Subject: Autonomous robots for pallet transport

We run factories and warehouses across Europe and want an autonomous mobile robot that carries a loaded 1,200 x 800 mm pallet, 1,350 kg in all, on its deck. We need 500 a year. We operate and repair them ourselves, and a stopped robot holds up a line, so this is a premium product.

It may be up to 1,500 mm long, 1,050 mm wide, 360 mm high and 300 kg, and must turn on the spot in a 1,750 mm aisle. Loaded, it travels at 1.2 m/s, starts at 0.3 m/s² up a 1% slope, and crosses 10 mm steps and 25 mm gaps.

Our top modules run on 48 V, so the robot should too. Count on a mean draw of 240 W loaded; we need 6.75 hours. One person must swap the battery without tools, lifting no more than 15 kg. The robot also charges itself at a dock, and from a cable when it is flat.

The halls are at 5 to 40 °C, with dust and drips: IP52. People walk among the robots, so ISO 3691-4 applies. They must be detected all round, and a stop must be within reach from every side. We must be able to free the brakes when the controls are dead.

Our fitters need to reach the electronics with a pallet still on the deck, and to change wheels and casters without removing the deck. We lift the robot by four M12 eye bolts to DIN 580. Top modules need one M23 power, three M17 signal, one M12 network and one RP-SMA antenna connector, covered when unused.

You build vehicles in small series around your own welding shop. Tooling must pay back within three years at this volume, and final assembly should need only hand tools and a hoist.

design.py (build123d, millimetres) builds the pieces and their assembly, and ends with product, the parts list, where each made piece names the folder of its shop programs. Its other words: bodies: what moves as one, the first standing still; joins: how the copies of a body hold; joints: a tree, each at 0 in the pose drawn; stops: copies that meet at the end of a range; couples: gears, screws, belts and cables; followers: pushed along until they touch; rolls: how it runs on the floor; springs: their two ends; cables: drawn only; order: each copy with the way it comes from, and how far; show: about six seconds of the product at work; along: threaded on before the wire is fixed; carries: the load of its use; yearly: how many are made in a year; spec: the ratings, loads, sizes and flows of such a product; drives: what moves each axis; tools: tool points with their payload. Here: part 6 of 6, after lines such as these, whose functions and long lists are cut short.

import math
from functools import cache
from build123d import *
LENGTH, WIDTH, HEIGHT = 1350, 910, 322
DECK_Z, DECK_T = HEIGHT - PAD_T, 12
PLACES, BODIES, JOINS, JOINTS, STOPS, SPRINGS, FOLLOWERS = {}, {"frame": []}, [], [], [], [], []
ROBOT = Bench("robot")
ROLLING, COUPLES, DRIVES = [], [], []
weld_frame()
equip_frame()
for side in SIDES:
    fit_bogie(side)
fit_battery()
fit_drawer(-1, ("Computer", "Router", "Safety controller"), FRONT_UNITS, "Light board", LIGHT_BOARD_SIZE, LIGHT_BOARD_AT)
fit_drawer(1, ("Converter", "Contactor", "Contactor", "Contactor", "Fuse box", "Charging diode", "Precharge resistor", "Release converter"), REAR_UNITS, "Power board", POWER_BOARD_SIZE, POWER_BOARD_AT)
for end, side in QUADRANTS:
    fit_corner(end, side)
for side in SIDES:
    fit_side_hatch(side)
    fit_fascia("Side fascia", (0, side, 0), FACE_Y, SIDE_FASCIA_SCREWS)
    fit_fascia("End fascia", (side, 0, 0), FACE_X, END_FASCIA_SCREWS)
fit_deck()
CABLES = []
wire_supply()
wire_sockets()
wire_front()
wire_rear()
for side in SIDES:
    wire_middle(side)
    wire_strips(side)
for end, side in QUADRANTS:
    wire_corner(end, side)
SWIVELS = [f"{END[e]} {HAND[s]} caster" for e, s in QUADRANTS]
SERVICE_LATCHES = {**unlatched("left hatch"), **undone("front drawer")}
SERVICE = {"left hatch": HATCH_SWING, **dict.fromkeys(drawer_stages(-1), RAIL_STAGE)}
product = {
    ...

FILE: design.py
    "joins": JOINS,
    "joints": JOINTS,
    "stops": STOPS,
    "couples": COUPLES,
    "followers": FOLLOWERS,
    "springs": SPRINGS,
    "drives": DRIVES,
    "tools": [{"on": "Deck-1", "at": [0, 0, DECK_Z], "payload_kg": 1350}],
    "rolls": {"along": [-1, 0, 0], "wheels": ROLLING},  # it also steers and turns on the spot, by the two drive wheels' speeds
    "carries": [{"on": [f"Pad-{k}" for k in range(1, 6)] + [f"Corner pad-{k}" for k in range(1, 5)], "newtons": 13250}],
    # 48 V battery rail: pack with BMS and 80 A fuse, 41 to 54 V, 2 x 16 mm2 through the rear terminal strip to the fuse box in the rear drawer.
    # Its fuses: 40 A to each drive, 20 A to the top module, 15 A to the power board, 50 A from the pads and 30 A from the charging socket.
    # 48 V drive rail, 36 A rated and 80 A for seconds: through contactors 1 and 2 in series (16 mm2) to the box's second bar, then 2 x 6 mm2 to each drive.
    # Contactor 1 closes 0.5 s before contactor 2, and the 47 ohm resistor across that one charges the drives' 2 mF with 1.2 A.
    # Charging pads, 35 A in 10 mm2: through contactor 3, which closes only on the dock, so that they are dead at all other times.
    # Charging socket, 20 A in 2 x 6 mm2: through the ideal diode, so that its pins are dead, and its charger wakes a flat or switched-off robot.
    # 24 V rail, 10 A: the power board fuses the converter's feed and output, and sends three fused branches (5, 7.5 and 5 A) down its trunk and the link to the front strip.
    # Each supply that leaves a strip in cores under 1 mm2 has a 2 A fuse there.
    # The power button starts the converter, and the power board holds it on; the computer reads the button's second contact, shuts down, and then lets it go.
    # Motor (21 A rated; 4 x 4 mm2 with Hall and thermistor pairs) and encoder: one lead each from their drive, with a slack arch.
    # Each drive has CAN, 24 V, safe torque off and the encoder's second channel in one lead from the front strip. The BMS is on the same CAN.
    # The safety controller reads the stop buttons (two channels each), the scanners' safe outputs, the encoders, the resume button and the mode key.
    # Its tested outputs feed the coils of contactors 1 and 2 and safe torque off, and each brake (24 V, 0.8 A) through the link and a rest contact of the power board's relay.
    # The mirror contacts of both contactors lie in series in its feedback loop: it doesn't restart unless both have opened.
    # Brake release key: one NO contact puts the battery, through a 2 A fuse of its own, on the release converter, whose 24 V pulls the relay in and opens both brakes.
    # That needs only the battery: the robot may be off or stopped, or its converter or controller dead. The second NO contact tells the safety controller.
    # Its two NC contacts break both coil feeds, so the robot can't drive while the key is turned.
    # Lamps (24 V, 2 x 20 mA each) and light tapes (24 V, 0.7 A in all): switched by the light board (RS-485); proximity sensors: to the computer.
    # Ethernet runs unbroken from each scanner, the computer and the top module's socket to the router, and coax from it to the antenna and the antenna socket.
    # Cameras and speaker: USB from the computer. The top module's other sockets have 48 V, 24 V, I/O and stop channels. There is no fan.
    # Thin-wall cores, mm2 and mm across: 0.14 1.0, 0.25 1.3, 0.5 1.6, 1 2.1, 1.5 2.4, 2.5 3.0, 4 3.7, 6 4.3, 10 6, 16 8. The cables, in mm2 and mm over the sheath:
    # link 8 x 1 + 44 x 0.25, 16; motor 4 x 4 + 8 x 0.14, screened, 14; drive supply, charging socket and diode 2 x 6, 12; power board's trunk 8 x 1 + 12 x 0.25, 11;
    # top module 4 x 2.5, 10, and 17 x 0.25, 8; corner 19 x 0.25, 9; safety controller 37 x 0.14 and 2 x 1 + 16 x 0.25, 9; computer 2 x 1 + 24 x 0.14, 9;
    # light board 2 x 1 + 12 x 0.14, 8; key 8 x 0.5, 8; drive's control 12 x 0.14, screened, 7; power board's feed and converter's output 2 x 1.5, 7;
    # converter's feed 2 x 1, 6; release converter and relay 4 x 0.5, 6; brake 2 x 0.5, 5.
    "cables": CABLES,
    "order": ROBOT.steps,
    "show": [{"light": True, "seconds": 0.2},
             {"move": {"roll": 1000}, "seconds": 1.5},
             {"move": {"roll": 880, **dict.fromkeys(SWIVELS, 180)}, "seconds": 0.4},
             {"move": {"roll": -120}, "seconds": 1.5},
             {"move": {"roll": 0, **dict.fromkeys(SWIVELS, 0)}, "seconds": 0.4},
             {"move": SERVICE_LATCHES, "seconds": 0.2},
             {"move": SERVICE, "seconds": 0.9},
             {"move": dict.fromkeys(SERVICE, 0), "seconds": 0.9},
             {"move": dict.fromkeys(SERVICE_LATCHES, 0), "seconds": 0.2}],
    # IP52: boards and terminals lie in the two end bays, shut by gaskets and grommets; the units outside them are sealed, and the lamp boards varnished.
    "spec": {"size": [LENGTH, WIDTH, HEIGHT], "grams": 247000, "volts": 48, "watts": 240, "run_hours": 6.75, "ip": 52, "celsius": [5, 40], "mates": [["Lifting boss-1", "M12"]]},
}
